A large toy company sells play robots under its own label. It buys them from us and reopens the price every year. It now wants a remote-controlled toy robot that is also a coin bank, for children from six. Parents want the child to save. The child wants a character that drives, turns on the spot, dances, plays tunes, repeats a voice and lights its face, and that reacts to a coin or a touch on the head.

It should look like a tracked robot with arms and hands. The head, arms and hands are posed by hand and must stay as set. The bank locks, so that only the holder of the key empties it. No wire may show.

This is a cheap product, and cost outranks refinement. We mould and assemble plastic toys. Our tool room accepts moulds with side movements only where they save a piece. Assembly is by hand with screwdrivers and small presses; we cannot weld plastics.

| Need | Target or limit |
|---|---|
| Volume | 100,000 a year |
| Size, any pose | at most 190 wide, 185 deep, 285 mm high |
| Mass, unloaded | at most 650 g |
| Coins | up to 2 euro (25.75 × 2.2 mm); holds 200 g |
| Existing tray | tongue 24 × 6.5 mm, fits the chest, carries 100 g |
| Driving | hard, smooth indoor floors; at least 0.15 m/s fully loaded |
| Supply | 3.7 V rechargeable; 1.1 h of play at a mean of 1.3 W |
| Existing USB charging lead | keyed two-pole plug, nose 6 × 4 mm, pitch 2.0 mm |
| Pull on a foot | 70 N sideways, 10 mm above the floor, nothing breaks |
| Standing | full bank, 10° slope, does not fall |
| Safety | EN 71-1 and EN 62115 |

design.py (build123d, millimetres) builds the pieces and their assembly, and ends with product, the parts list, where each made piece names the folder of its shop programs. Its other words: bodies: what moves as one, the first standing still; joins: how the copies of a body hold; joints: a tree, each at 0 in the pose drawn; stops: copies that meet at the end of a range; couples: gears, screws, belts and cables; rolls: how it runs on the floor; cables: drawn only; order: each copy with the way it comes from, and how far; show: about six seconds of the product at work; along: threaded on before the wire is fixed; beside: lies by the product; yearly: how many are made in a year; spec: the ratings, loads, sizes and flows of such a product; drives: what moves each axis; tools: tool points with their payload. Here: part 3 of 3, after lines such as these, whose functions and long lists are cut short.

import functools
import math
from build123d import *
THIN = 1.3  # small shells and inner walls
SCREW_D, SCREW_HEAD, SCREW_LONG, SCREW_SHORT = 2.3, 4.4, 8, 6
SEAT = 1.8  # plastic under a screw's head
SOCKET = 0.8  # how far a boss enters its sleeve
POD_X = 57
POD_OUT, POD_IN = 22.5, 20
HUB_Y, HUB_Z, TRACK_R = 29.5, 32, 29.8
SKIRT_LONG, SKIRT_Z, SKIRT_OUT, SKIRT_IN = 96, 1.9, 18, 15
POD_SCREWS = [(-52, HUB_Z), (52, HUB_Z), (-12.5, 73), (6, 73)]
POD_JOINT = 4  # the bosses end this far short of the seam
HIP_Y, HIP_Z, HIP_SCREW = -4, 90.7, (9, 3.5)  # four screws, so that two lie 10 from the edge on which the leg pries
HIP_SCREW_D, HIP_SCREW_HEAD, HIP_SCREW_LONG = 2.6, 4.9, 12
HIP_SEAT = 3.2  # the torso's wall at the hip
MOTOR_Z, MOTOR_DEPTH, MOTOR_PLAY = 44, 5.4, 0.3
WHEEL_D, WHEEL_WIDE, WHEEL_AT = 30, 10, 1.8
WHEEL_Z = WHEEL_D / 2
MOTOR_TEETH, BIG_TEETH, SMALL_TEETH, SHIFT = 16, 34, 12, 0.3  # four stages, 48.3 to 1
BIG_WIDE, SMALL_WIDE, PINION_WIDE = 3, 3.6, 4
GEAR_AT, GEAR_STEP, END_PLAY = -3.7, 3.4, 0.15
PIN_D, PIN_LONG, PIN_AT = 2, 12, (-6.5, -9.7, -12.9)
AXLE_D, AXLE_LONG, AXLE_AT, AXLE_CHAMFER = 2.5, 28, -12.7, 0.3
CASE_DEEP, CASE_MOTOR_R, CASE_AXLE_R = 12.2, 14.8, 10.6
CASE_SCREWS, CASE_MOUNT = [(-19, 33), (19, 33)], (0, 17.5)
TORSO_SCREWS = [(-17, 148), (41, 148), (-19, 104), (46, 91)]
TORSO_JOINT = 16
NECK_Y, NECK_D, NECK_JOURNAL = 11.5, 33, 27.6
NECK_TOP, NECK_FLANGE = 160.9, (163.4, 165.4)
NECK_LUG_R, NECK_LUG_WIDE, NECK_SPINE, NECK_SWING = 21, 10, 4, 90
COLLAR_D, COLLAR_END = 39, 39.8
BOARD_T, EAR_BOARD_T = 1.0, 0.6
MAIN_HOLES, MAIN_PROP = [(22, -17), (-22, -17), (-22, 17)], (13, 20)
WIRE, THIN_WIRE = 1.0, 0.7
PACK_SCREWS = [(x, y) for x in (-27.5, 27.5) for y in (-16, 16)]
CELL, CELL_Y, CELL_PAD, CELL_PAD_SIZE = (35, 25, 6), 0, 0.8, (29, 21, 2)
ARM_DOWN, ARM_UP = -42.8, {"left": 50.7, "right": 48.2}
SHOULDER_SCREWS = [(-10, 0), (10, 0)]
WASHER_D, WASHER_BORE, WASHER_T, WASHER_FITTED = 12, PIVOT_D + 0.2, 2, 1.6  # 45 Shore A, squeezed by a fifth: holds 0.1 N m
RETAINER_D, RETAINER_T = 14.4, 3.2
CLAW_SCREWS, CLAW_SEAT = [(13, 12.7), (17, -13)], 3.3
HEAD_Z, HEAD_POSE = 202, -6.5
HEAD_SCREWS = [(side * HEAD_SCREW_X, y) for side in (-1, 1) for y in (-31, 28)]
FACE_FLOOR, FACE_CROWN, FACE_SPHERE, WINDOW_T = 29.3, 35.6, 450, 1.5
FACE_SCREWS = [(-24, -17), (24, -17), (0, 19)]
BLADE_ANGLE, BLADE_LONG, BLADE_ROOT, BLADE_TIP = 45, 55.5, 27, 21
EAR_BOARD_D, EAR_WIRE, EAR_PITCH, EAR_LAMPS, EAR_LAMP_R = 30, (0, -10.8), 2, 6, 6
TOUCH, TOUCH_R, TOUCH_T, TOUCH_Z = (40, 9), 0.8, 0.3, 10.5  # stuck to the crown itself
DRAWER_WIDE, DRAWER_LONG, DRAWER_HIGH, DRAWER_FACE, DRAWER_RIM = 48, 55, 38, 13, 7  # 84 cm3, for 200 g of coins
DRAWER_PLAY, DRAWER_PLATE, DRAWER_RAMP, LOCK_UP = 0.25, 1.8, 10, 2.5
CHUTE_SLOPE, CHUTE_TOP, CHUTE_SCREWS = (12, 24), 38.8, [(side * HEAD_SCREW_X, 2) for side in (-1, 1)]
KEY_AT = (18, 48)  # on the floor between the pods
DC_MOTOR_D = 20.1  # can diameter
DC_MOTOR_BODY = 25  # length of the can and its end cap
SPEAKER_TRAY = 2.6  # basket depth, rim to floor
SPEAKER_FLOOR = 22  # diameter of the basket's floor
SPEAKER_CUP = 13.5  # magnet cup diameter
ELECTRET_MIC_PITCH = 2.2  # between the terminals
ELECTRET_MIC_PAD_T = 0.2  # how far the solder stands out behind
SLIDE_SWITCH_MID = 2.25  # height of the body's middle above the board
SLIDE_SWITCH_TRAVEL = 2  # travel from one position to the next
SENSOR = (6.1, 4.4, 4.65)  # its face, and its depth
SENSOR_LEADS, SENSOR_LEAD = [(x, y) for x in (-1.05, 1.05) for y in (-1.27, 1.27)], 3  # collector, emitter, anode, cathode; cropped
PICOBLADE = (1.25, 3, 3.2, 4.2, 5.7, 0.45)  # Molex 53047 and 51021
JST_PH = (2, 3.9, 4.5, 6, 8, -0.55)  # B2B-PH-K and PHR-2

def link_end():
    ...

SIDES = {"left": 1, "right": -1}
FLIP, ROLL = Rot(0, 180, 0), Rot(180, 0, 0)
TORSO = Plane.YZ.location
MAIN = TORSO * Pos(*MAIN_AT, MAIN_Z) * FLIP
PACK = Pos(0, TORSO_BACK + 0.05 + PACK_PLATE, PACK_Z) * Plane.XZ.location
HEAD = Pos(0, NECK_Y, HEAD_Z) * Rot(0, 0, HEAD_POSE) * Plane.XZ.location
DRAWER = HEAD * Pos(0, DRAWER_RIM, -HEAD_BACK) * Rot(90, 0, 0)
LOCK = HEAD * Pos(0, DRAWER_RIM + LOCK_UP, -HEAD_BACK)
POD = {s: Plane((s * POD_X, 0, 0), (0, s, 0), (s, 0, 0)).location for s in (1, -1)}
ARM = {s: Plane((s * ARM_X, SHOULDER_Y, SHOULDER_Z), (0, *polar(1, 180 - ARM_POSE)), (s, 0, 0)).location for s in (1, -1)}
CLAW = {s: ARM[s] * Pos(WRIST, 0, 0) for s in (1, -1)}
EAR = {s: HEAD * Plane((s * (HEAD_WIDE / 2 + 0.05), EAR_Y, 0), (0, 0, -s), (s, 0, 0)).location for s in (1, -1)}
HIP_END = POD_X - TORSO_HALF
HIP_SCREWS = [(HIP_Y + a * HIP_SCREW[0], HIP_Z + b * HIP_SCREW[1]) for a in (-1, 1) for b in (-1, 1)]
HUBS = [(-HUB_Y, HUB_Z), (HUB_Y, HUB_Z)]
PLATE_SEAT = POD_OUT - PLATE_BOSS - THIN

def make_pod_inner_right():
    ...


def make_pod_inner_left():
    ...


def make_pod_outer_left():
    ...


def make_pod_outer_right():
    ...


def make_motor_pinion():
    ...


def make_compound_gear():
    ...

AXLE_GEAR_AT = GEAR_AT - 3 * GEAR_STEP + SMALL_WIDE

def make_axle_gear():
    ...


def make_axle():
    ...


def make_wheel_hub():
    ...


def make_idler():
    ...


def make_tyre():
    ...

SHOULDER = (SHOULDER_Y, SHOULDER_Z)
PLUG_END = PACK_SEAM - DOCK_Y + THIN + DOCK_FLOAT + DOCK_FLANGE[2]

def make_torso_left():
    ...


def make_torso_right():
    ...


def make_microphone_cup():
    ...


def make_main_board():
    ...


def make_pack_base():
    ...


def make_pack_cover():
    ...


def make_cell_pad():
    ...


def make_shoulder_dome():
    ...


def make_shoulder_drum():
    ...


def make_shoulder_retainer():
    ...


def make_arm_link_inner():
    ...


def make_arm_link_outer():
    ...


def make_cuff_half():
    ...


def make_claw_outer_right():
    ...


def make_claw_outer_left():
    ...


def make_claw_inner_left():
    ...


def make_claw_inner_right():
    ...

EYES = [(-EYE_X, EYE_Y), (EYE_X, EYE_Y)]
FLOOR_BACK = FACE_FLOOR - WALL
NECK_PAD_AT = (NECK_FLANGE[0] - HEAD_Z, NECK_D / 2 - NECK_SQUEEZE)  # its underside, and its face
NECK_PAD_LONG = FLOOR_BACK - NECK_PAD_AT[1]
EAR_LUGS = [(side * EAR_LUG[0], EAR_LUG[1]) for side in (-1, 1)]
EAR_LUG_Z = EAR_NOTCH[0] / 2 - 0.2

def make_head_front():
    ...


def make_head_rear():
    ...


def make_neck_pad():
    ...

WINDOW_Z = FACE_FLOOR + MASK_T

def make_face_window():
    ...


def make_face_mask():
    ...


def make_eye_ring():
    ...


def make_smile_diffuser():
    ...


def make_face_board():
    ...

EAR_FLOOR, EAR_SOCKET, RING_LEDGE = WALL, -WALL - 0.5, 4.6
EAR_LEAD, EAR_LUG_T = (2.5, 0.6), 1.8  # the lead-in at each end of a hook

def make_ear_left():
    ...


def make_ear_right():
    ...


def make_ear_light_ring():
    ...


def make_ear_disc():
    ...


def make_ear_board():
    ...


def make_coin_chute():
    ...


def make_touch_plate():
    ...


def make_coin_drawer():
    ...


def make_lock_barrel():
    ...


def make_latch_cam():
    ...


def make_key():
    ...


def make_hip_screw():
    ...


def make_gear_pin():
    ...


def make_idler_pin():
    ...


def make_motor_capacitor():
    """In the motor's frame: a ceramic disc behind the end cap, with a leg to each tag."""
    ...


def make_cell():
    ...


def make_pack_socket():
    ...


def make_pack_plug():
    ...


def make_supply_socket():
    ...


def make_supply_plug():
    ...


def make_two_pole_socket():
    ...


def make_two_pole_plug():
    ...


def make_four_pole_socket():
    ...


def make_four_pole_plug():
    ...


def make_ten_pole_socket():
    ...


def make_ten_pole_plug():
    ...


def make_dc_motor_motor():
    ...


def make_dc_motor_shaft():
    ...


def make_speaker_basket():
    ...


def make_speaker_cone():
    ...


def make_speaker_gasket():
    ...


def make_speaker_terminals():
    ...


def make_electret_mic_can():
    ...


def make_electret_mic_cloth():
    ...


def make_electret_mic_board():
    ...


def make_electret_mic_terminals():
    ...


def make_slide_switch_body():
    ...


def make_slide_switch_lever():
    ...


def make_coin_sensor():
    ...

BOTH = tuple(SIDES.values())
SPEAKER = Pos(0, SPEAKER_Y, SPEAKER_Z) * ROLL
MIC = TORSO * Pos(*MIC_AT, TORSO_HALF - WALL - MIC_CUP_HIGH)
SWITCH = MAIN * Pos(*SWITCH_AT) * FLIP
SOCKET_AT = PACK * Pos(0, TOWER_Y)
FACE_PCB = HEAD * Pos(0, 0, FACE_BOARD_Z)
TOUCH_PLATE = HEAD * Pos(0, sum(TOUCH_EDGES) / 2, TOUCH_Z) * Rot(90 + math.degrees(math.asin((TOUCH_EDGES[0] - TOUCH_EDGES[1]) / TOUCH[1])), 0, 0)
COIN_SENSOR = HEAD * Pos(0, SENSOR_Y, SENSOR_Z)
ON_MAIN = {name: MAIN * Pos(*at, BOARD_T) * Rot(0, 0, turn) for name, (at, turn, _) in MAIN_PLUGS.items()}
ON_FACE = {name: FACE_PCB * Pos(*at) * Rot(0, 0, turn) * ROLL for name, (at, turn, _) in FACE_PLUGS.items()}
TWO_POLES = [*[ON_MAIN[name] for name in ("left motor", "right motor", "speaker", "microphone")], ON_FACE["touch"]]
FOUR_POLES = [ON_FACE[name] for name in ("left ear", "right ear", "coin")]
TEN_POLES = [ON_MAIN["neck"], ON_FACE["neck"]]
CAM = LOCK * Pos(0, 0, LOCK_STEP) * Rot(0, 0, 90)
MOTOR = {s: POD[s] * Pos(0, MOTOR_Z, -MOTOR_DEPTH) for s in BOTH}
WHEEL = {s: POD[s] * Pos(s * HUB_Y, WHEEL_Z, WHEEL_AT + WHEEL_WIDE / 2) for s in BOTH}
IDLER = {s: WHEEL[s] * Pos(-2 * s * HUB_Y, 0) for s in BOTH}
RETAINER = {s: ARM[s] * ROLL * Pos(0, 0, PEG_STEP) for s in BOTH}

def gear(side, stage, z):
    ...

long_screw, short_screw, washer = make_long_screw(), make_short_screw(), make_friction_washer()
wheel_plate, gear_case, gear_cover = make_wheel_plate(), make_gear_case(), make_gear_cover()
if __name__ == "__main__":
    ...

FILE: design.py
    motor, motor_shaft, capacitor = make_dc_motor_motor(), make_dc_motor_shaft(), make_motor_capacitor()
    pinion, compound_gear, axle_gear, gear_pin = make_motor_pinion(), make_compound_gear(), make_axle_gear(), make_gear_pin()
    axle, hub, tyre, idler, idler_pin = make_axle(), make_wheel_hub(), make_tyre(), make_idler(), make_idler_pin()
    dome, drum, shoulder_retainer = make_shoulder_dome(), make_shoulder_drum(), make_shoulder_retainer()
    link_inner, link_outer, cuff = make_arm_link_inner(), make_arm_link_outer(), make_cuff_half()
    eye_ring, ear_board, light_ring, ear_disc = make_eye_ring(), make_ear_board(), make_ear_light_ring(), make_ear_disc()
    hip_screw, socket_2, socket_4, socket_10 = make_hip_screw(), make_two_pole_socket(), make_four_pole_socket(), make_ten_pole_socket()
    plug_2, plug_4, plug_10 = make_two_pole_plug(), make_four_pole_plug(), make_ten_pole_plug()
    assembly = Compound(children=[
        TORSO * make_torso_left(),  # Torso left-1
        TORSO * FLIP * make_torso_right(),  # Torso right-1
        *[TORSO * Pos(*at, TORSO_JOINT - SEAT) * FLIP * long_screw for at in TORSO_SCREWS],  # Torso screw
        MAIN * make_main_board(),  # Main board-1
        *[MAIN * Pos(*at, BOARD_T) * short_screw for at in MAIN_HOLES],  # Main board screw
        ON_MAIN["pack"] * make_supply_socket(),  # Supply socket-1
        ON_MAIN["pack"] * make_supply_plug(),  # Supply plug-1
        *[place * socket_2 for place in TWO_POLES],  # Two-pole socket
        *[place * plug_2 for place in TWO_POLES],  # Two-pole plug
        *[place * socket_4 for place in FOUR_POLES],  # Four-pole socket
        *[place * plug_4 for place in FOUR_POLES],  # Four-pole plug
        *[place * socket_10 for place in TEN_POLES],  # Ten-pole socket
        *[place * plug_10 for place in TEN_POLES],  # Ten-pole plug
        SWITCH * make_slide_switch_body(),  # Power switch-1
        SWITCH * make_slide_switch_lever(),  # Power switch lever-1
        SPEAKER * make_speaker_basket(),  # Speaker-1
        SPEAKER * make_speaker_cone(),  # Speaker cone-1
        SPEAKER * make_speaker_gasket(),  # Speaker gasket-1
        SPEAKER * make_speaker_terminals(),  # Speaker terminals-1
        MIC * make_microphone_cup(),  # Microphone cup-1
        MIC * make_electret_mic_can(),  # Microphone-1
        MIC * make_electret_mic_cloth(),  # Microphone cloth-1
        MIC * make_electret_mic_board(),  # Microphone board-1
        MIC * make_electret_mic_terminals(),  # Microphone terminals-1
        PACK * make_pack_base(),  # Pack base-1
        PACK * FLIP * make_pack_cover(),  # Pack cover-1
        *[PACK * Pos(*at, -0.8) * short_screw for at in PACK_SCREWS],  # Pack screw
        PACK * Pos(0, CELL_Y, -CELL_PAD) * make_cell_pad(),  # Cell pad-1
        PACK * Pos(0, CELL_Y, -CELL_PAD - CELL[2]) * make_cell(),  # Cell-1
        SOCKET_AT * make_pack_socket(),  # Pack socket-1
        SOCKET_AT * make_pack_plug(),  # Pack plug-1
        POD[1] * make_pod_outer_left(),  # Pod outer left-1
        POD[-1] * make_pod_outer_right(),  # Pod outer right-1
        POD[1] * FLIP * make_pod_inner_left(),  # Pod inner left-1
        POD[-1] * FLIP * make_pod_inner_right(),  # Pod inner right-1
        *[POD[s] * Pos(s * y, z, POD_JOINT - SEAT) * FLIP * long_screw for s in BOTH for y, z in POD_SCREWS],  # Pod screw
        *[POD[s] * Pos(s * y, z, -HIP_END - HIP_SEAT) * FLIP * hip_screw for s in BOTH for y, z in HIP_SCREWS],  # Hip screw
        *[POD[s] * Pos(0, HUB_Z, POD_OUT) * wheel_plate for s in BOTH],  # Wheel plate
        *[POD[s] * Pos(*at, PLATE_SEAT) * FLIP * short_screw for s in BOTH for at in HUBS],  # Wheel plate screw
        *[POD[s] * FLIP * gear_case for s in BOTH],  # Gear case
        *[POD[s] * gear_cover for s in BOTH],  # Gear cover
        *[POD[s] * Pos(*at, THIN) * long_screw for s in BOTH for at in CASE_SCREWS],  # Gear cover screw
        *[POD[s] * FLIP * Pos(*CASE_MOUNT, CASE_DEEP + SEAT) * long_screw for s in BOTH],  # Gear case screw
        *[MOTOR[s] * motor for s in BOTH],  # Motor
        *[MOTOR[s] * motor_shaft for s in BOTH],  # Motor shaft
        *[MOTOR[s] * capacitor for s in BOTH],  # Motor capacitor
        *[gear(s, 0, GEAR_AT + SMALL_WIDE - 0.4) * pinion for s in BOTH],  # Motor pinion
        *[gear(s, k + 1, GEAR_AT + SMALL_WIDE - k * GEAR_STEP) * compound_gear for s in BOTH for k in range(3)],  # Compound gear
        *[gear(s, k + 1, z) * gear_pin for s in BOTH for k, z in enumerate(PIN_AT)],  # Gear pin
        *[gear(s, 4, AXLE_GEAR_AT) * axle_gear for s in BOTH],  # Axle gear
        *[gear(s, 4, AXLE_AT) * axle for s in BOTH],  # Axle
        *[WHEEL[s] * hub for s in BOTH],  # Wheel hub
        *[WHEEL[s] * tyre for s in BOTH],  # Tyre
        *[IDLER[s] * idler for s in BOTH],  # Idler
        *[POD[s] * Pos(-s * HUB_Y, WHEEL_Z, AXLE_AT) * idler_pin for s in BOTH],  # Idler pin
        *[ARM[s] * dome for s in BOTH],  # Shoulder dome
        *[ARM[s] * ROLL * drum for s in BOTH],  # Shoulder drum
        *[ARM[s] * ROLL * Pos(*at, SEAT) * long_screw for s in BOTH for at in SHOULDER_SCREWS],  # Shoulder screw
        *[RETAINER[s] * Pos(0, 0, -WASHER_FITTED) * washer for s in BOTH],  # Shoulder washer
        *[RETAINER[s] * shoulder_retainer for s in BOTH],  # Shoulder retainer
        *[RETAINER[s] * Pos(0, 0, RETAINER_T) * short_screw for s in BOTH],  # Retainer screw
        *[ARM[s] * link_outer for s in BOTH],  # Arm link outer
        *[ARM[s] * ROLL * link_inner for s in BOTH],  # Arm link inner
        *[ARM[s] * Rot(turn, 0, 0) * cuff for s in BOTH for turn in (0, 180)],  # Cuff half
        *[ARM[s] * Pos(link_end(), 0, 0) * Rot(0, 90, 0) * washer for s in BOTH],  # Wrist washer
        CLAW[1] * make_claw_outer_left(),  # Claw outer left-1
        CLAW[-1] * make_claw_outer_right(),  # Claw outer right-1
        CLAW[1] * ROLL * make_claw_inner_left(),  # Claw inner left-1
        CLAW[-1] * ROLL * make_claw_inner_right(),  # Claw inner right-1
        *[CLAW[s] * ROLL * Pos(x, s * y, CLAW_SEAT) * long_screw for s in BOTH for x, y in CLAW_SCREWS],  # Claw screw
        HEAD * make_head_front(),  # Head front-1
        HEAD * FLIP * make_head_rear(),  # Head rear-1
        *[HEAD * FLIP * Pos(*at, SOCKET + SEAT) * long_screw for at in HEAD_SCREWS],  # Head screw
        HEAD * Pos(0, NECK_PAD_AT[0], FLOOR_BACK - NECK_PAD_LONG / 2) * Rot(-90, 0, 0) * make_neck_pad(),  # Neck pad-1
        HEAD * Pos(0, 0, WINDOW_Z) * make_face_window(),  # Face window-1
        HEAD * Pos(0, 0, FACE_FLOOR) * make_face_mask(),  # Face mask-1
        *[HEAD * Pos(*at, FACE_FLOOR) * eye_ring for at in EYES],  # Eye ring
        HEAD * Pos(0, 0, FACE_FLOOR) * make_smile_diffuser(),  # Smile diffuser-1
        FACE_PCB * make_face_board(),  # Face board-1
        *[FACE_PCB * Pos(*at) * FLIP * short_screw for at in FACE_SCREWS],  # Face board screw
        EAR[1] * make_ear_left(),  # Ear left-1
        EAR[-1] * make_ear_right(),  # Ear right-1
        *[EAR[s] * Pos(0, 0, EAR_FLOOR) * ear_board for s in BOTH],  # Ear board
        *[EAR[s] * Pos(0, 0, EAR_FLOOR) * Rot(0, 0, s * BLADE_ANGLE) * light_ring for s in BOTH],  # Ear light ring
        *[EAR[s] * Pos(0, 0, RING_LEDGE) * Rot(0, 0, s * BLADE_ANGLE) * ear_disc for s in BOTH],  # Ear disc
        *[EAR[s] * Pos(0, 0, EAR_SOCKET - THIN) * FLIP * short_screw for s in BOTH],  # Ear screw
        *[HEAD * Pos(*at, EAR_LUG_Z - EAR_LUG_T) * FLIP * long_screw for at in reversed(EAR_LUGS)],  # Ear lug screw
        HEAD * make_coin_chute(),  # Coin chute-1
        *[HEAD * Pos(*at, -SOCKET - SEAT) * FLIP * long_screw for at in CHUTE_SCREWS],  # Chute screw
        TOUCH_PLATE * make_touch_plate(),  # Touch plate-1
        COIN_SENSOR * make_coin_sensor(),  # Coin sensor-1
        DRAWER * make_coin_drawer(),  # Coin drawer-1
        LOCK * Rot(0, 0, 90) * FLIP * make_lock_barrel(),  # Lock barrel-1
        LOCK * Pos(0, 0, DRAWER_PLATE) * washer,  # Lock washer-1
        CAM * make_latch_cam(),  # Latch cam-1
        CAM * Pos(0, 0, RETAINER_T) * short_screw,  # Lock screw-1
        Pos(*KEY_AT) * Rot(0, 0, 90) * make_key(),  # Key-1
    ])


# The product

WORLD = Location()
UP, DOWN = (0, 0, 1), (0, 0, -1)
WHITE, BLACK, GLOW = "#f1eef0 plastic", "#19191b plastic", "#14e8cf plastic"


def point(frame, at=(0, 0, 0)):
    return [round(c, 3) for c in (frame * Pos(*at)).position]


def way(frame, along=UP):
    return [round(c, 5) for c in ((frame * Pos(*along)).position - frame.position).normalized()]


def copies(name, count, first=1):
    return [f"{name}-{first + k}" for k in range(count)]


def on_side(side, name, count=1):
    return copies(name, count, 1 if side > 0 else count + 1)


def made(name, material, finish, **more):
    return {name: {"folder": name.lower().replace(" ", "_"), "material": material, "finish": finish, **more}}


def unit(bought, parts):
    return {name: {"bought": bought, "material": material, "finish": finish, "grams": grams} for name, material, finish, grams in parts}


def hinge(name, on, moves, frame, **more):
    return {"name": name, "type": "hinge", "on": on, "moves": moves, "at": point(frame), "axis": way(frame), **more}


def put(names, frame=None, along=UP, travel=0):
    step = {"put": [names] if isinstance(names, str) else names}
    return {**step, "from": way(frame, along), "travel": travel} if frame else step


def group(name, *steps):
    return {"group": name, "steps": list(steps)}


def plugged(body, frame, pole, poles, run=3, kind=PICOBLADE):
    """The last points of a wire that ends in a plug, on the socket's pin; poles count from 0."""
    x = (pole - (poles - 1) / 2) * kind[0]
    return [(body, frame, (x, 0, z), DOWN) for z in (kind[4] + run, kind[3] / 3)]


def unplugged(*where, **more):
    """The first points of a wire that starts in a plug."""
    return [(body, frame, at, UP) for body, frame, at, _ in reversed(plugged(*where, **more))]


def cable(d, colour, *points):
    """Points: body, frame, place and direction in that frame."""
    return {"d": d, "finish": colour + " plastic", "through": [[body, point(frame, at), way(frame, along)] for body, frame, at, along in points]}


PIECES = {}
for name in ("Torso left", "Torso right", "Pack base", "Pack cover", "Shoulder dome", "Shoulder drum", "Shoulder retainer", "Cuff half", "Head front", "Head rear",
             "Coin drawer", "Lock barrel", "Key", "Wheel hub"):
    PIECES |= made(name, "ABS", WHITE)
for name in ("Pod outer left", "Pod outer right", "Pod inner left", "Pod inner right", "Arm link outer", "Arm link inner",
             "Claw outer left", "Claw outer right", "Claw inner left", "Claw inner right", "Ear left", "Ear right", "Coin chute"):
    PIECES |= made(name, "ABS", BLACK)
for name in ("Gear case", "Gear cover", "Motor pinion", "Axle gear"):
    PIECES |= made(name, "PA6", "#efe9d8 plastic")
for name in ("Shoulder washer", "Wrist washer", "Lock washer"):
    PIECES |= made(name, "rubber NBR", "black rubber", folder="friction_washer")
for name, mask in (("Main board", "green"), ("Face board", "white"), ("Ear board", "white")):
    PIECES |= made(name, "FR4", mask)
for name in ("Torso screw", "Pod screw", "Gear cover screw", "Gear case screw", "Shoulder screw", "Claw screw", "Head screw", "Ear lug screw", "Chute screw"):
    PIECES[name] = {"bought": f"TAPPING {SCREW_D}x{SCREW_LONG}"}
for name in ("Main board screw", "Pack screw", "Wheel plate screw", "Retainer screw", "Face board screw", "Ear screw", "Lock screw"):
    PIECES[name] = {"bought": f"TAPPING {SCREW_D}x{SCREW_SHORT}"}
PIECES |= {
    **made("Wheel plate", "ABS", "#e2e2e6 plastic"),
    **made("Compound gear", "acetal (POM)", "white plastic"),
    **made("Axle", "cold-heading steel C10C", "steel"),
    **made("Tyre", "rubber NR", "black rubber"),
    **made("Idler", "acetal (POM)", BLACK),
    **made("Microphone cup", "rubber NR", "black rubber"),
    **made("Cell pad", "foam", "black foam"),
    **made("Neck pad", "rubber NBR", "black rubber"),
    **made("Face window", "PC", "smoked clear"),
    **made("Face mask", "ABS", "#1e1f20 plastic"),
    **made("Eye ring", "PS", GLOW),
    **made("Smile diffuser", "PS", GLOW),
    **made("Ear light ring", "PS", "#3fe88a plastic"),
    **made("Ear disc", "ABS", "#4a4a4d plastic"),
    **made("Touch plate", "brass C260", "brass"),
    **made("Latch cam", "acetal (POM)", "white plastic"),
    "Hip screw": {"bought": f"TAPPING {HIP_SCREW_D}x{HIP_SCREW_LONG}"},
    "Gear pin": {"bought": f"ISO2338 {PIN_D}x{PIN_LONG}"},
    "Idler pin": {"bought": f"ISO2338 {AXLE_D}x{AXLE_LONG}"},
    **unit("small brushed DC motor 130, 6 V, 12500 rpm, knurled shaft", [("Motor", "steel", "zinc steel", 16.6), ("Motor shaft", "steel", "steel", 0.27)]),
    **unit("ceramic disc capacitor 100 nF 50 V, for suppression", [("Motor capacitor", "ceramic", "#c98a3c plastic", 0.1)]),
    **unit("lithium polymer cell 602535, 3.7 V 400 mAh, high-rate type for 10 C, with 3 A protection board and thermistor", [("Cell", "aluminium", "aluminium", 11)]),
    **unit("two-pole keyed battery socket, 2.0 pitch, 3 A, for 1000 matings", [("Pack socket", "PA6", "white plastic", 0.4)]),
    **unit("two-pole keyed battery docking plug with panel flanges, 2.0 pitch, 3 A, for 1000 matings", [("Pack plug", "PA6", "white plastic", 0.5)]),
    **unit("JST PH header B2B-PH-K, 2 poles, 2 A", [("Supply socket", "PA6", "white plastic", 0.15)]),
    **unit("JST PH crimp plug PHR-2, 2 poles, 2 A", [("Supply plug", "PA6", "white plastic", 0.1)]),
    **unit("small loudspeaker 28 x 5, 8 ohm, 0.5 W", [
        ("Speaker", "zinc steel", "zinc steel", 5.2), ("Speaker cone", "paper or polyester film", "black", 0.16),
        ("Speaker gasket", "grey board", "grey", 0.08), ("Speaker terminals", "epoxy board with solder pads", "green", 0.03)]),
    **unit("electret microphone capsule 6 x 2.7, solder pads, -42 dB", [
        ("Microphone", "aluminium", "aluminium", 0.16), ("Microphone cloth", "polyester cloth", "black", 0.001),
        ("Microphone board", "glass epoxy board", "green", 0.084), ("Microphone terminals", "tinned copper", "tin", 0.004)]),
    **unit("slide switch SPDT, 8.6 x 4.4, 2 mm travel, lever 4", [("Power switch", "zinc steel", "zinc steel", 0.37), ("Power switch lever", "pom", "black plastic", 0.04)]),
    **unit("reflective infrared sensor QRD1114", [("Coin sensor", "PC", "black plastic", 0.2)]),
}
for word, poles in (("Two", 2), ("Four", 4), ("Ten", 10)):
    PIECES |= unit(f"PicoBlade header 53047, {poles} poles, 1 A", [(f"{word}-pole socket", "PA6", "white plastic", poles / 40)])
    PIECES |= unit(f"PicoBlade crimp plug 51021, {poles} poles, 1 A", [(f"{word}-pole plug", "PA6", "white plastic", poles / 50)])
PIECES["Speaker cone"]["flexible"] = True

SPEAKER_PARTS = ["Speaker-1", "Speaker cone-1", "Speaker gasket-1", "Speaker terminals-1"]
MIC_PARTS = ["Microphone-1", "Microphone cloth-1", "Microphone board-1", "Microphone terminals-1"]
MAIN_SOCKETS = ["Supply socket-1", *copies("Two-pole socket", 4), "Ten-pole socket-1"]
FACE_SOCKETS = ["Two-pole socket-5", *copies("Four-pole socket", 3), "Ten-pole socket-2"]
PLUG_IN = {name: name.replace("socket", "plug") for name in MAIN_SOCKETS + FACE_SOCKETS}

BODIES = {
    "frame": ["Torso left-1", "Torso right-1"],
    "head": ["Head front-1", "Head rear-1", "Neck pad-1", "Face window-1", "Face mask-1", "Smile diffuser-1", "Face board-1", "Ear left-1", "Ear right-1",
             "Coin chute-1", "Touch plate-1", "Coin sensor-1", *copies("Head screw", 4), *copies("Face board screw", 3), *FACE_SOCKETS, *[PLUG_IN[name] for name in FACE_SOCKETS],
             *[copy for name in ("Eye ring", "Ear board", "Ear light ring", "Ear disc", "Ear screw", "Ear lug screw", "Chute screw") for copy in copies(name, 2)]],
    "drawer": ["Coin drawer-1", "Lock washer-1"],
    "lock": ["Lock barrel-1", "Latch cam-1", "Lock screw-1"],
    "power lever": ["Power switch lever-1"],
}

JOINS = [
    ["Power switch-1", "Main board-1", "solder"], ["Speaker gasket-1", "Torso left-1", "glue"],
    ["Microphone-1", "Microphone cup-1", "press"], ["Microphone cup-1", "Torso left-1", "press"],
    ["Cell pad-1", "Pack base-1", "glue"], ["Cell-1", "Cell pad-1", "glue"], ["Pack base-1", "Torso left-1", "snap"], ["Pack base-1", "Torso right-1", "snap"],
    ["Face window-1", "Head front-1", "snap"],
    *[[copy, "Face mask-1", "glue"] for copy in ("Eye ring-1", "Eye ring-2", "Smile diffuser-1")],
    ["Touch plate-1", "Head front-1", "glue"], ["Coin sensor-1", "Head front-1", "glue"],
    *[[name, "Main board-1" if name in MAIN_SOCKETS else "Face board-1", "solder"] for name in PLUG_IN],
    *[[plug, name, "press"] for name, plug in PLUG_IN.items()],
]
JOINTS = [
    hinge("neck", "frame", "head", Pos(0, NECK_Y, NECK_TOP), range=[-NECK_SWING - HEAD_POSE, NECK_SWING - HEAD_POSE], holds_by=["Neck pad-1", "Torso left-1"]),
    {"name": "drawer", "type": "slide", "on": "head", "moves": "drawer", "at": point(DRAWER), "axis": way(HEAD, DOWN), "range": [0, DRAWER_LONG], "comes_out": True, "after": {"lock": 90}},
    hinge("lock", "drawer", "lock", LOCK * FLIP, range=[0, 90], holds_by=["Lock washer-1", "Latch cam-1"]),
    {"name": "power switch", "type": "slide", "on": "frame", "moves": "power lever", "at": point(SWITCH, (0, 0, SLIDE_SWITCH_MID)), "axis": way(SWITCH, (1, 0, 0)),
     "range": [0, SLIDE_SWITCH_TRAVEL], "holds_by": ["Power switch lever-1", "Power switch-1"]},
]
STOPS = [
    {"joint": "neck", "at": -NECK_SWING - HEAD_POSE, "between": ["Head front-1", "Torso right-1"]},
    {"joint": "neck", "at": NECK_SWING - HEAD_POSE, "between": ["Head front-1", "Torso left-1"]},
    *[{"joint": "lock", "at": at, "between": ["Latch cam-1", "Coin drawer-1"]} for at in (0, 90)],
]
COUPLES, DRIVES, CABLES, ORDER = [], [], [], []
MOTOR_LOOP = {  # the right lead has slack, to be plugged in while the torso is open
    "left": [(10, 1, 95, (0, 1, 1))],
    "right": [(-16, -3, 100, UP), (-16, 0, 122, UP), (-8, 8, 129, (1, 0.4, 0)), (0, 13, 120, DOWN), (2, 13, 110, DOWN)],
}

for side, s in SIDES.items():
    one = {name: on_side(s, name)[0] for name in PIECES}
    gears, cuffs, torso = on_side(s, "Compound gear", 3), on_side(s, "Cuff half", 2), f"Torso {side}-1"
    claw = [f"Claw {half} {side}-1" for half in ("outer", "inner")]
    pod, arm, ear_at = POD[s], ARM[s], EAR[s]
    BODIES |= {
        f"{side} wheel": [one[name] for name in ("Axle", "Axle gear", "Wheel hub", "Tyre")],
        **{f"{side} gear {k + 1}": [copy] for k, copy in enumerate(gears)},
        f"{side} rotor": [one["Motor shaft"], one["Motor pinion"]],
        f"{side} idler": [one["Idler"]],
        f"{side} arm": [*[one[name] for name in ("Shoulder drum", "Shoulder dome", "Shoulder retainer", "Retainer screw", "Arm link outer", "Arm link inner", "Wrist washer")],
                        *cuffs, *on_side(s, "Shoulder screw", 2)],
        f"{side} claw": claw + on_side(s, "Claw screw", 2),
    }
    JOINS += [
        [one["Motor pinion"], one["Motor shaft"], "press"], [one["Motor capacitor"], one["Motor"], "solder"],
        [one["Axle gear"], one["Axle"], "press"], [one["Wheel hub"], one["Axle"], "press"],
        [one["Tyre"], one["Wheel hub"], "press"],  # stretched on
        [*cuffs, "glue"],
    ]
    train = [f"{side} {name}" for name in ("rotor", "gear 1", "gear 2", "gear 3", "wheel")]
    JOINTS += [
        *[hinge(name, "frame", name, gear(s, k, WHEEL_AT + WHEEL_WIDE / 2 if k == 4 else 0) * (FLIP if s < 0 else WORLD)) for k, name in reversed(list(enumerate(train)))],
        hinge(f"{side} idler", "frame", f"{side} idler", Pos(IDLER[s].position) * TORSO),
        hinge(f"{side} shoulder", "frame", f"{side} arm", Pos(s * COLLAR_END, *SHOULDER) * TORSO * FLIP, range=[ARM_DOWN, ARM_UP[side]],
              holds_by=[one["Shoulder washer"], one["Shoulder retainer"]]),
        hinge(f"{side} wrist", f"{side} arm", f"{side} claw", CLAW[s] * Rot(0, 90, 0), holds_by=[one["Wrist washer"], claw[0]]),
    ]
    STOPS += [
        {"joint": f"{side} shoulder", "at": ARM_DOWN, "between": [cuffs[0], f"Pod inner {side}-1"]},
        {"joint": f"{side} shoulder", "at": ARM_UP[side], "between": [claw[1] if s > 0 else cuffs[1], "Head front-1"]},
    ]
    wheels = [one["Motor pinion"], *gears, one["Axle gear"]]
    COUPLES += [{"follows": train[k], "drive": train[k + 1], "ratio": -BIG_TEETH / (SMALL_TEETH if k else MOTOR_TEETH), "between": wheels[k:k + 2]} for k in (3, 2, 1, 0)]
    # The motor gives 7700 rpm free on 3.7 V, and 2.2 mN m at the 0.6 A that a full cell drives through it and its bridge; the train passes 70%.
    DRIVES.append({"joint": f"{side} wheel", "by": [one["Motor"], one["Motor shaft"]], "rated": 0.015, "peak": 0.075, "speed": 770})

    ORDER += [
        group(f"{side} axle", put(one["Axle"]), put(one["Axle gear"], pod, DOWN, 15)),
        group(f"{side} drive wheel", put(one["Wheel hub"]), put(one["Tyre"], pod, UP, 12)),
        group(f"{side} gearbox",
              put(one["Gear case"]),
              put([one["Motor"], one["Motor shaft"]], pod, DOWN, 20),
              put(one["Motor capacitor"], pod, DOWN, 8),
              put(one["Motor pinion"], pod, UP, 8),
              put(on_side(s, "Gear pin", 3), pod, UP, 16),
              put(f"@{side} axle", pod, UP, 20),
              *[put(copy, pod, UP, 30) for copy in reversed(gears)],
              put(one["Gear cover"], pod, UP, 22),
              put(on_side(s, "Gear cover screw", 2), pod, UP, 15),
              put(f"@{side} drive wheel", pod, UP, 16),
              put(one["Idler pin"], pod, UP, 20),
              put(one["Idler"], pod, UP, 16)),
        group(f"{side} outer shell", put(f"Pod outer {side}-1"), put(one["Wheel plate"], pod, UP, 10), put(on_side(s, "Wheel plate screw", 2), pod, DOWN, 25)),
        group(f"{side} leg",
              put(f"Pod inner {side}-1"),
              put(f"@{side} gearbox", pod, UP, 42),
              put(one["Gear case screw"], pod, DOWN, 20),
              put(f"@{side} outer shell", pod, UP, 25),
              put(on_side(s, "Pod screw", 4), pod, DOWN, 40)),
        group(f"{side} hand",
              put(claw[0]), put(claw[1], arm, DOWN, 8), put(on_side(s, "Claw screw", 2), arm, DOWN, 20), put(one["Wrist washer"], arm, (-1, 0, 0), 5)),
        group(f"{side} arm",
              put(one["Shoulder dome"]),
              put(one["Arm link outer"], arm, DOWN, 18),
              put(one["Arm link inner"], arm, DOWN, 8),
              put(one["Shoulder drum"], arm, DOWN, 15),
              put(on_side(s, "Shoulder screw", 2), arm, DOWN, 25),
              put(cuffs[0], arm, UP, 18),
              put(f"@{side} hand", arm, DOWN, 35),
              put(cuffs[1], arm, DOWN, 25)),
        group(f"{side} half",
              put(torso),
              put(f"@{side} arm", arm, UP, 12),
              put(one["Shoulder washer"], arm, DOWN, 60),
              put(one["Shoulder retainer"], arm, DOWN, 60),
              put(one["Retainer screw"], arm, DOWN, 60),
              put(f"@{side} leg", pod, UP, 60),
              put(on_side(s, "Hip screw", 4), pod, DOWN, 60)),
        group(f"{side} ear",
              put(f"Ear {side}-1"), *[put(one[name], ear_at, UP, 14) for name in ("Ear board", "Ear light ring", "Ear disc")], put(one["Ear screw"], ear_at, DOWN, 10)),
    ]

    inner = pod * FLIP
    for k, colour in ((-1, "red"), (1, "black")):
        hip = -s * HIP_Y + k * 0.7
        CABLES.append(cable(
            WIRE, colour,
            ("frame", inner, (k * DC_MOTOR_D * 0.33, MOTOR_Z + 1.2, MOTOR_DEPTH + DC_MOTOR_BODY + 2.4), (0, 1, 0)),
            ("frame", inner, (k * 5, MOTOR_Z + 8.7, 27), DOWN),
            ("frame", inner, (k * 4, MOTOR_Z + 8.9, 19), DOWN),
            ("frame", inner, (k * 3, 59, 14.5), (0, 1, 0)),
            ("frame", inner, (hip, 73, 12), (0, 1, 0)),
            ("frame", inner, (hip, HIP_Z - 5, 11), (0, 1, 0)),
            ("frame", inner, (hip, HIP_Z, 16), UP),
            ("frame", inner, (hip, HIP_Z, HIP_END + 5), UP),
            *[("frame", WORLD, (x, y + k * 0.7, z), along) for x, y, z, along in MOTOR_LOOP[side]],
            *plugged("frame", ON_MAIN[f"{side} motor"], k > 0, 2)))
    for k, colour in enumerate(("white", "red", "green", "blue")):
        x = EAR_WIRE[0] + (k - 1.5) * EAR_PITCH
        CABLES.append(cable(
            THIN_WIRE, colour,
            ("head", ear_at, (x, EAR_WIRE[1], EAR_FLOOR), DOWN),
            ("head", ear_at, (x, EAR_WIRE[1], -6), DOWN),
            *plugged("head", ON_FACE[f"{side} ear"], k, 4)))

ORDER += [
    group("main board", put("Main board-1"), put(["Power switch-1", "Power switch lever-1"], MAIN, DOWN, 6), put(MAIN_SOCKETS, MAIN, UP, 8)),
    group("face board", put("Face board-1"), put(FACE_SOCKETS, HEAD, DOWN, 6)),
    group("microphone", put("Microphone cup-1"), put(MIC_PARTS, MIC, DOWN, 6)),
    group("face", put("Face mask-1"), put(["Eye ring-1", "Eye ring-2", "Smile diffuser-1"], HEAD, UP, 5)),
    group("head front",  # all of the head's wiring is in this shell, and lies open to the rear
          put("Head front-1"),
          put("@face", HEAD, UP, 14),
          put("Face window-1", HEAD, UP, 10),
          put("Neck pad-1", HEAD, DOWN, 30),
          put("Touch plate-1", HEAD, (0, -0.05, -1), 20),
          put("@face board", HEAD, DOWN, 26),
          put(copies("Face board screw", 3), HEAD, DOWN, 32),
          put("Coin sensor-1", HEAD, DOWN, 12),
          put("@left ear", HEAD, DOWN, 40),
          put("Ear lug screw-1", HEAD, DOWN, 45),
          put("@right ear", HEAD, DOWN, 40),
          put("Ear lug screw-2", HEAD, DOWN, 45),
          put([PLUG_IN[name] for name in FACE_SOCKETS[:-1]], HEAD, DOWN, 25)),
    group("head rear",
          put("Head rear-1"),
          put("Coin drawer-1", HEAD, DOWN, DRAWER_LONG + 2),
          put("Lock barrel-1", HEAD, DOWN, 12),
          *[{"put": [copy], "path": [point(Rot(HEAD.orientation), move) for move in ((0, 0, 30), (0, 8, 0), (0, 0, 26))]} for copy in ("Lock washer-1", "Latch cam-1")],
          put("Lock screw-1", HEAD, UP, 60),
          put("Coin chute-1", HEAD, UP, 12),
          put(copies("Chute screw", 2), HEAD, DOWN, 60)),
    group("pack",
          put("Pack base-1"),
          put("Pack socket-1", PACK, DOWN, 18),
          put("Cell pad-1", PACK, DOWN, 8),
          put("Cell-1", PACK, DOWN, 8),
          put("Pack cover-1", PACK, DOWN, 12),
          put(copies("Pack screw", 4), PACK, UP, 20)),
    put("@left half"),
    put("@microphone", TORSO, DOWN, 60),
    put("@main board", TORSO, DOWN, 60),
    put(copies("Main board screw", 3), TORSO, DOWN, 60),
    put(SPEAKER_PARTS, TORSO, DOWN, 40),
    put("Pack plug-1", TORSO, DOWN, 20),
    put([PLUG_IN[name] for name in MAIN_SOCKETS], TORSO, DOWN, 40),
    put("@right half", TORSO, DOWN, 30),
    put(copies("Torso screw", 4), TORSO, DOWN, 110),
    put("@head front", HEAD, UP, 60),
    put(PLUG_IN["Ten-pole socket-2"], HEAD, DOWN, 25),
    put("@head rear", HEAD, DOWN, 60),
    put(copies("Head screw", 4), HEAD, DOWN, 60),
    put("@pack", PACK, DOWN, 20),
    put("Key-1", WORLD, (0, 1, 0), 60),
]

# Supply: one rail of 3.7 V from the cell, 0.35 A in the mean and 1.7 A at most (a full cell, both motors stalled, all lamps, loud sound);
# the cell gives 4 A, and its own board cuts it off at 3 A or when hot. The pack docks on a plug that floats in the torso.
# The slide switch turns on Q1, which feeds the motor driver, amplifier, lamps and coin sensor; U2 makes 3.0 V, 40 mA, for controller, flash and radio.
# The touch chip has a 2.5 V regulator of its own on the face board.
# Each motor hangs by a pair through its hip on one bridge of a DRV8411, which runs and pulses from 1.65 V, and limits the current to 2 A on its shunt. It is braked to rest before it is reversed.
# The controller ramps the speed over 0.3 s, reads each bridge's shunt, and stops a motor that takes over 0.4 A for half a second. There are no encoders.
# Speaker: PAM8302. Microphone: an ADC input. Ten wires through the neck carry supply, six lamp lines, and the touch and coin signals.
# A coin is too light to work a switch: it reflects the sensor's beam as it falls.
# There is no stop button: the controller halts the motors on a touch on the head and on loss of signal, and the switch cuts their supply.
for k, colour in ((-1, "red"), (1, "black")):
    CABLES += [
        cable(WIRE, colour,
              ("frame", PACK, (CELL[0] / 2, CELL_Y + 6 - 2 * k, -CELL_PAD - CELL[2] / 2), (1, 0, 0)),
              ("frame", PACK, (CELL[0] / 2 + 4.5 - k, 12, -3.5), (0, 1, 0)),
              ("frame", PACK, (10, 17.2 - 0.6 * k, -3.2), (-1, 0, 0)),
              ("frame", SOCKET_AT, (k, -0.4, -2.4), (0, 1, 0))),
        cable(WIRE, colour,
              ("frame", SOCKET_AT, (k, 0, PLUG_END), UP),
              ("frame", WORLD, (k, 40, 132), DOWN),
              *plugged("frame", ON_MAIN["pack"], k > 0, 2, 5, JST_PH)),
        cable(THIN_WIRE, colour,
              ("frame", SPEAKER, (k * SPEAKER_CUP * 0.1, -(SPEAKER_FLOOR + SPEAKER_CUP) / 4, -SPEAKER_TRAY - 1.3), DOWN),
              *plugged("frame", ON_MAIN["speaker"], k > 0, 2)),
        cable(THIN_WIRE, colour,
              ("frame", MIC, (k * ELECTRET_MIC_PITCH / 2, 0, -ELECTRET_MIC_PAD_T), DOWN),
              ("frame", WORLD, (9, 34 + k, 136), (0, 0.6, -1)),
              *plugged("frame", ON_MAIN["microphone"], k > 0, 2)),
    ]
CABLES.append(cable(
    THIN_WIRE, "yellow",
    ("head", TOUCH_PLATE, (TOUCH[0] / 2 - 3, 0, TOUCH_T), UP),
    ("head", HEAD, (15, 27, 8), (-0.3, -1, -0.1)),
    *plugged("head", ON_FACE["touch"], 0, 2, 2)))
for k, (lead, colour) in enumerate(zip(SENSOR_LEADS, ("white", "black", "red", "blue"))):
    CABLES.append(cable(
        THIN_WIRE, colour,
        ("head", COIN_SENSOR, (*lead, SENSOR[2] + SENSOR_LEAD - 0.5), UP),
        ("head", HEAD, (lead[0], 27, 13.5 + lead[1]), (0, -1, 0)),
        ("head", HEAD, (lead[0] - 3, 21.5, 9.5 + lead[1]), (-1, -0.2, -0.5)),
        *plugged("head", ON_FACE["coin"], k, 4, 1.5)))
for k, colour in enumerate(("red", "black", "brown", "green", "blue", "orange", "grey", "purple", "yellow", "white")):
    close = (k - 4.5) * (THIN_WIRE + 0.1)
    CABLES.append(cable(
        THIN_WIRE, colour,
        *unplugged("frame", ON_MAIN["neck"], k, 10, 5),
        ("frame", WORLD, (0, NECK_Y - close, 147), UP),
        ("frame", Pos(0, NECK_Y, NECK_TOP - 2) * Rot(0, 0, -50), (close, 0, 0), UP),
        ("head", HEAD, (close, -34, 4.5), (0, 1, 1)),
        ("head", HEAD, (1.3 * close, -19, 11), (0, 1, 0)),
        *plugged("head", ON_FACE["neck"], k, 10, 0)))

product = {
    "name": "Remote-controlled coin-bank toy robot",
    "yearly": 100000,
    "pieces": PIECES,
    "bodies": BODIES,
    "joins": JOINS,
    "joints": JOINTS,
    "stops": STOPS,
    "couples": COUPLES,
    "drives": DRIVES,
    "tools": [{"on": "Coin drawer-1", "at": point(DRAWER, (0, DRAWER_LONG / 2, DRAWER_HIGH - THIN)), "payload_kg": 0.2}],
    # A tray of 100 g can be pushed into the chest; it comes in the box with handset and charging lead
    "rolls": {"along": [0, -1, 0], "wheels": [[f"{side} {joint}", on_side(s, name)[0]] for side, s in SIDES.items() for joint, name in (("wheel", "Tyre"), ("idler", "Idler"))]},
    "cables": CABLES,
    "order": ORDER,
    "beside": ["Key-1"],
    "show": [
        {"light": True, "move": {"roll": 150}, "seconds": 1.2},
        {"move": {"neck": 40, "left shoulder": 40, "right shoulder": -35, "left wrist": 90, "right wrist": -90}, "seconds": 1},
        {"move": {"neck": -30, "left shoulder": -35, "right shoulder": 40, "left wrist": -90, "right wrist": 90}, "seconds": 1},
        {"move": {"neck": 0, "left shoulder": 0, "right shoulder": 0, "left wrist": 0, "right wrist": 0, "roll": 0}, "seconds": 1.2},
        {"move": {"lock": 90}, "seconds": 0.6},
        {"move": {"drawer": 40}, "seconds": 1},
    ],
    "spec": {"size": [170, 152, 257], "grams": 500, "volts": 3.7, "watts": 1.3, "run_hours": 1.1,
             "loads": [{"on": "Pod outer left-1", "newtons": 70, "way": [1, 0, 0], "at": [POD_X + SKIRT_OUT, 0, 10]}]},  # the pull of the toy tests, on a foot
}
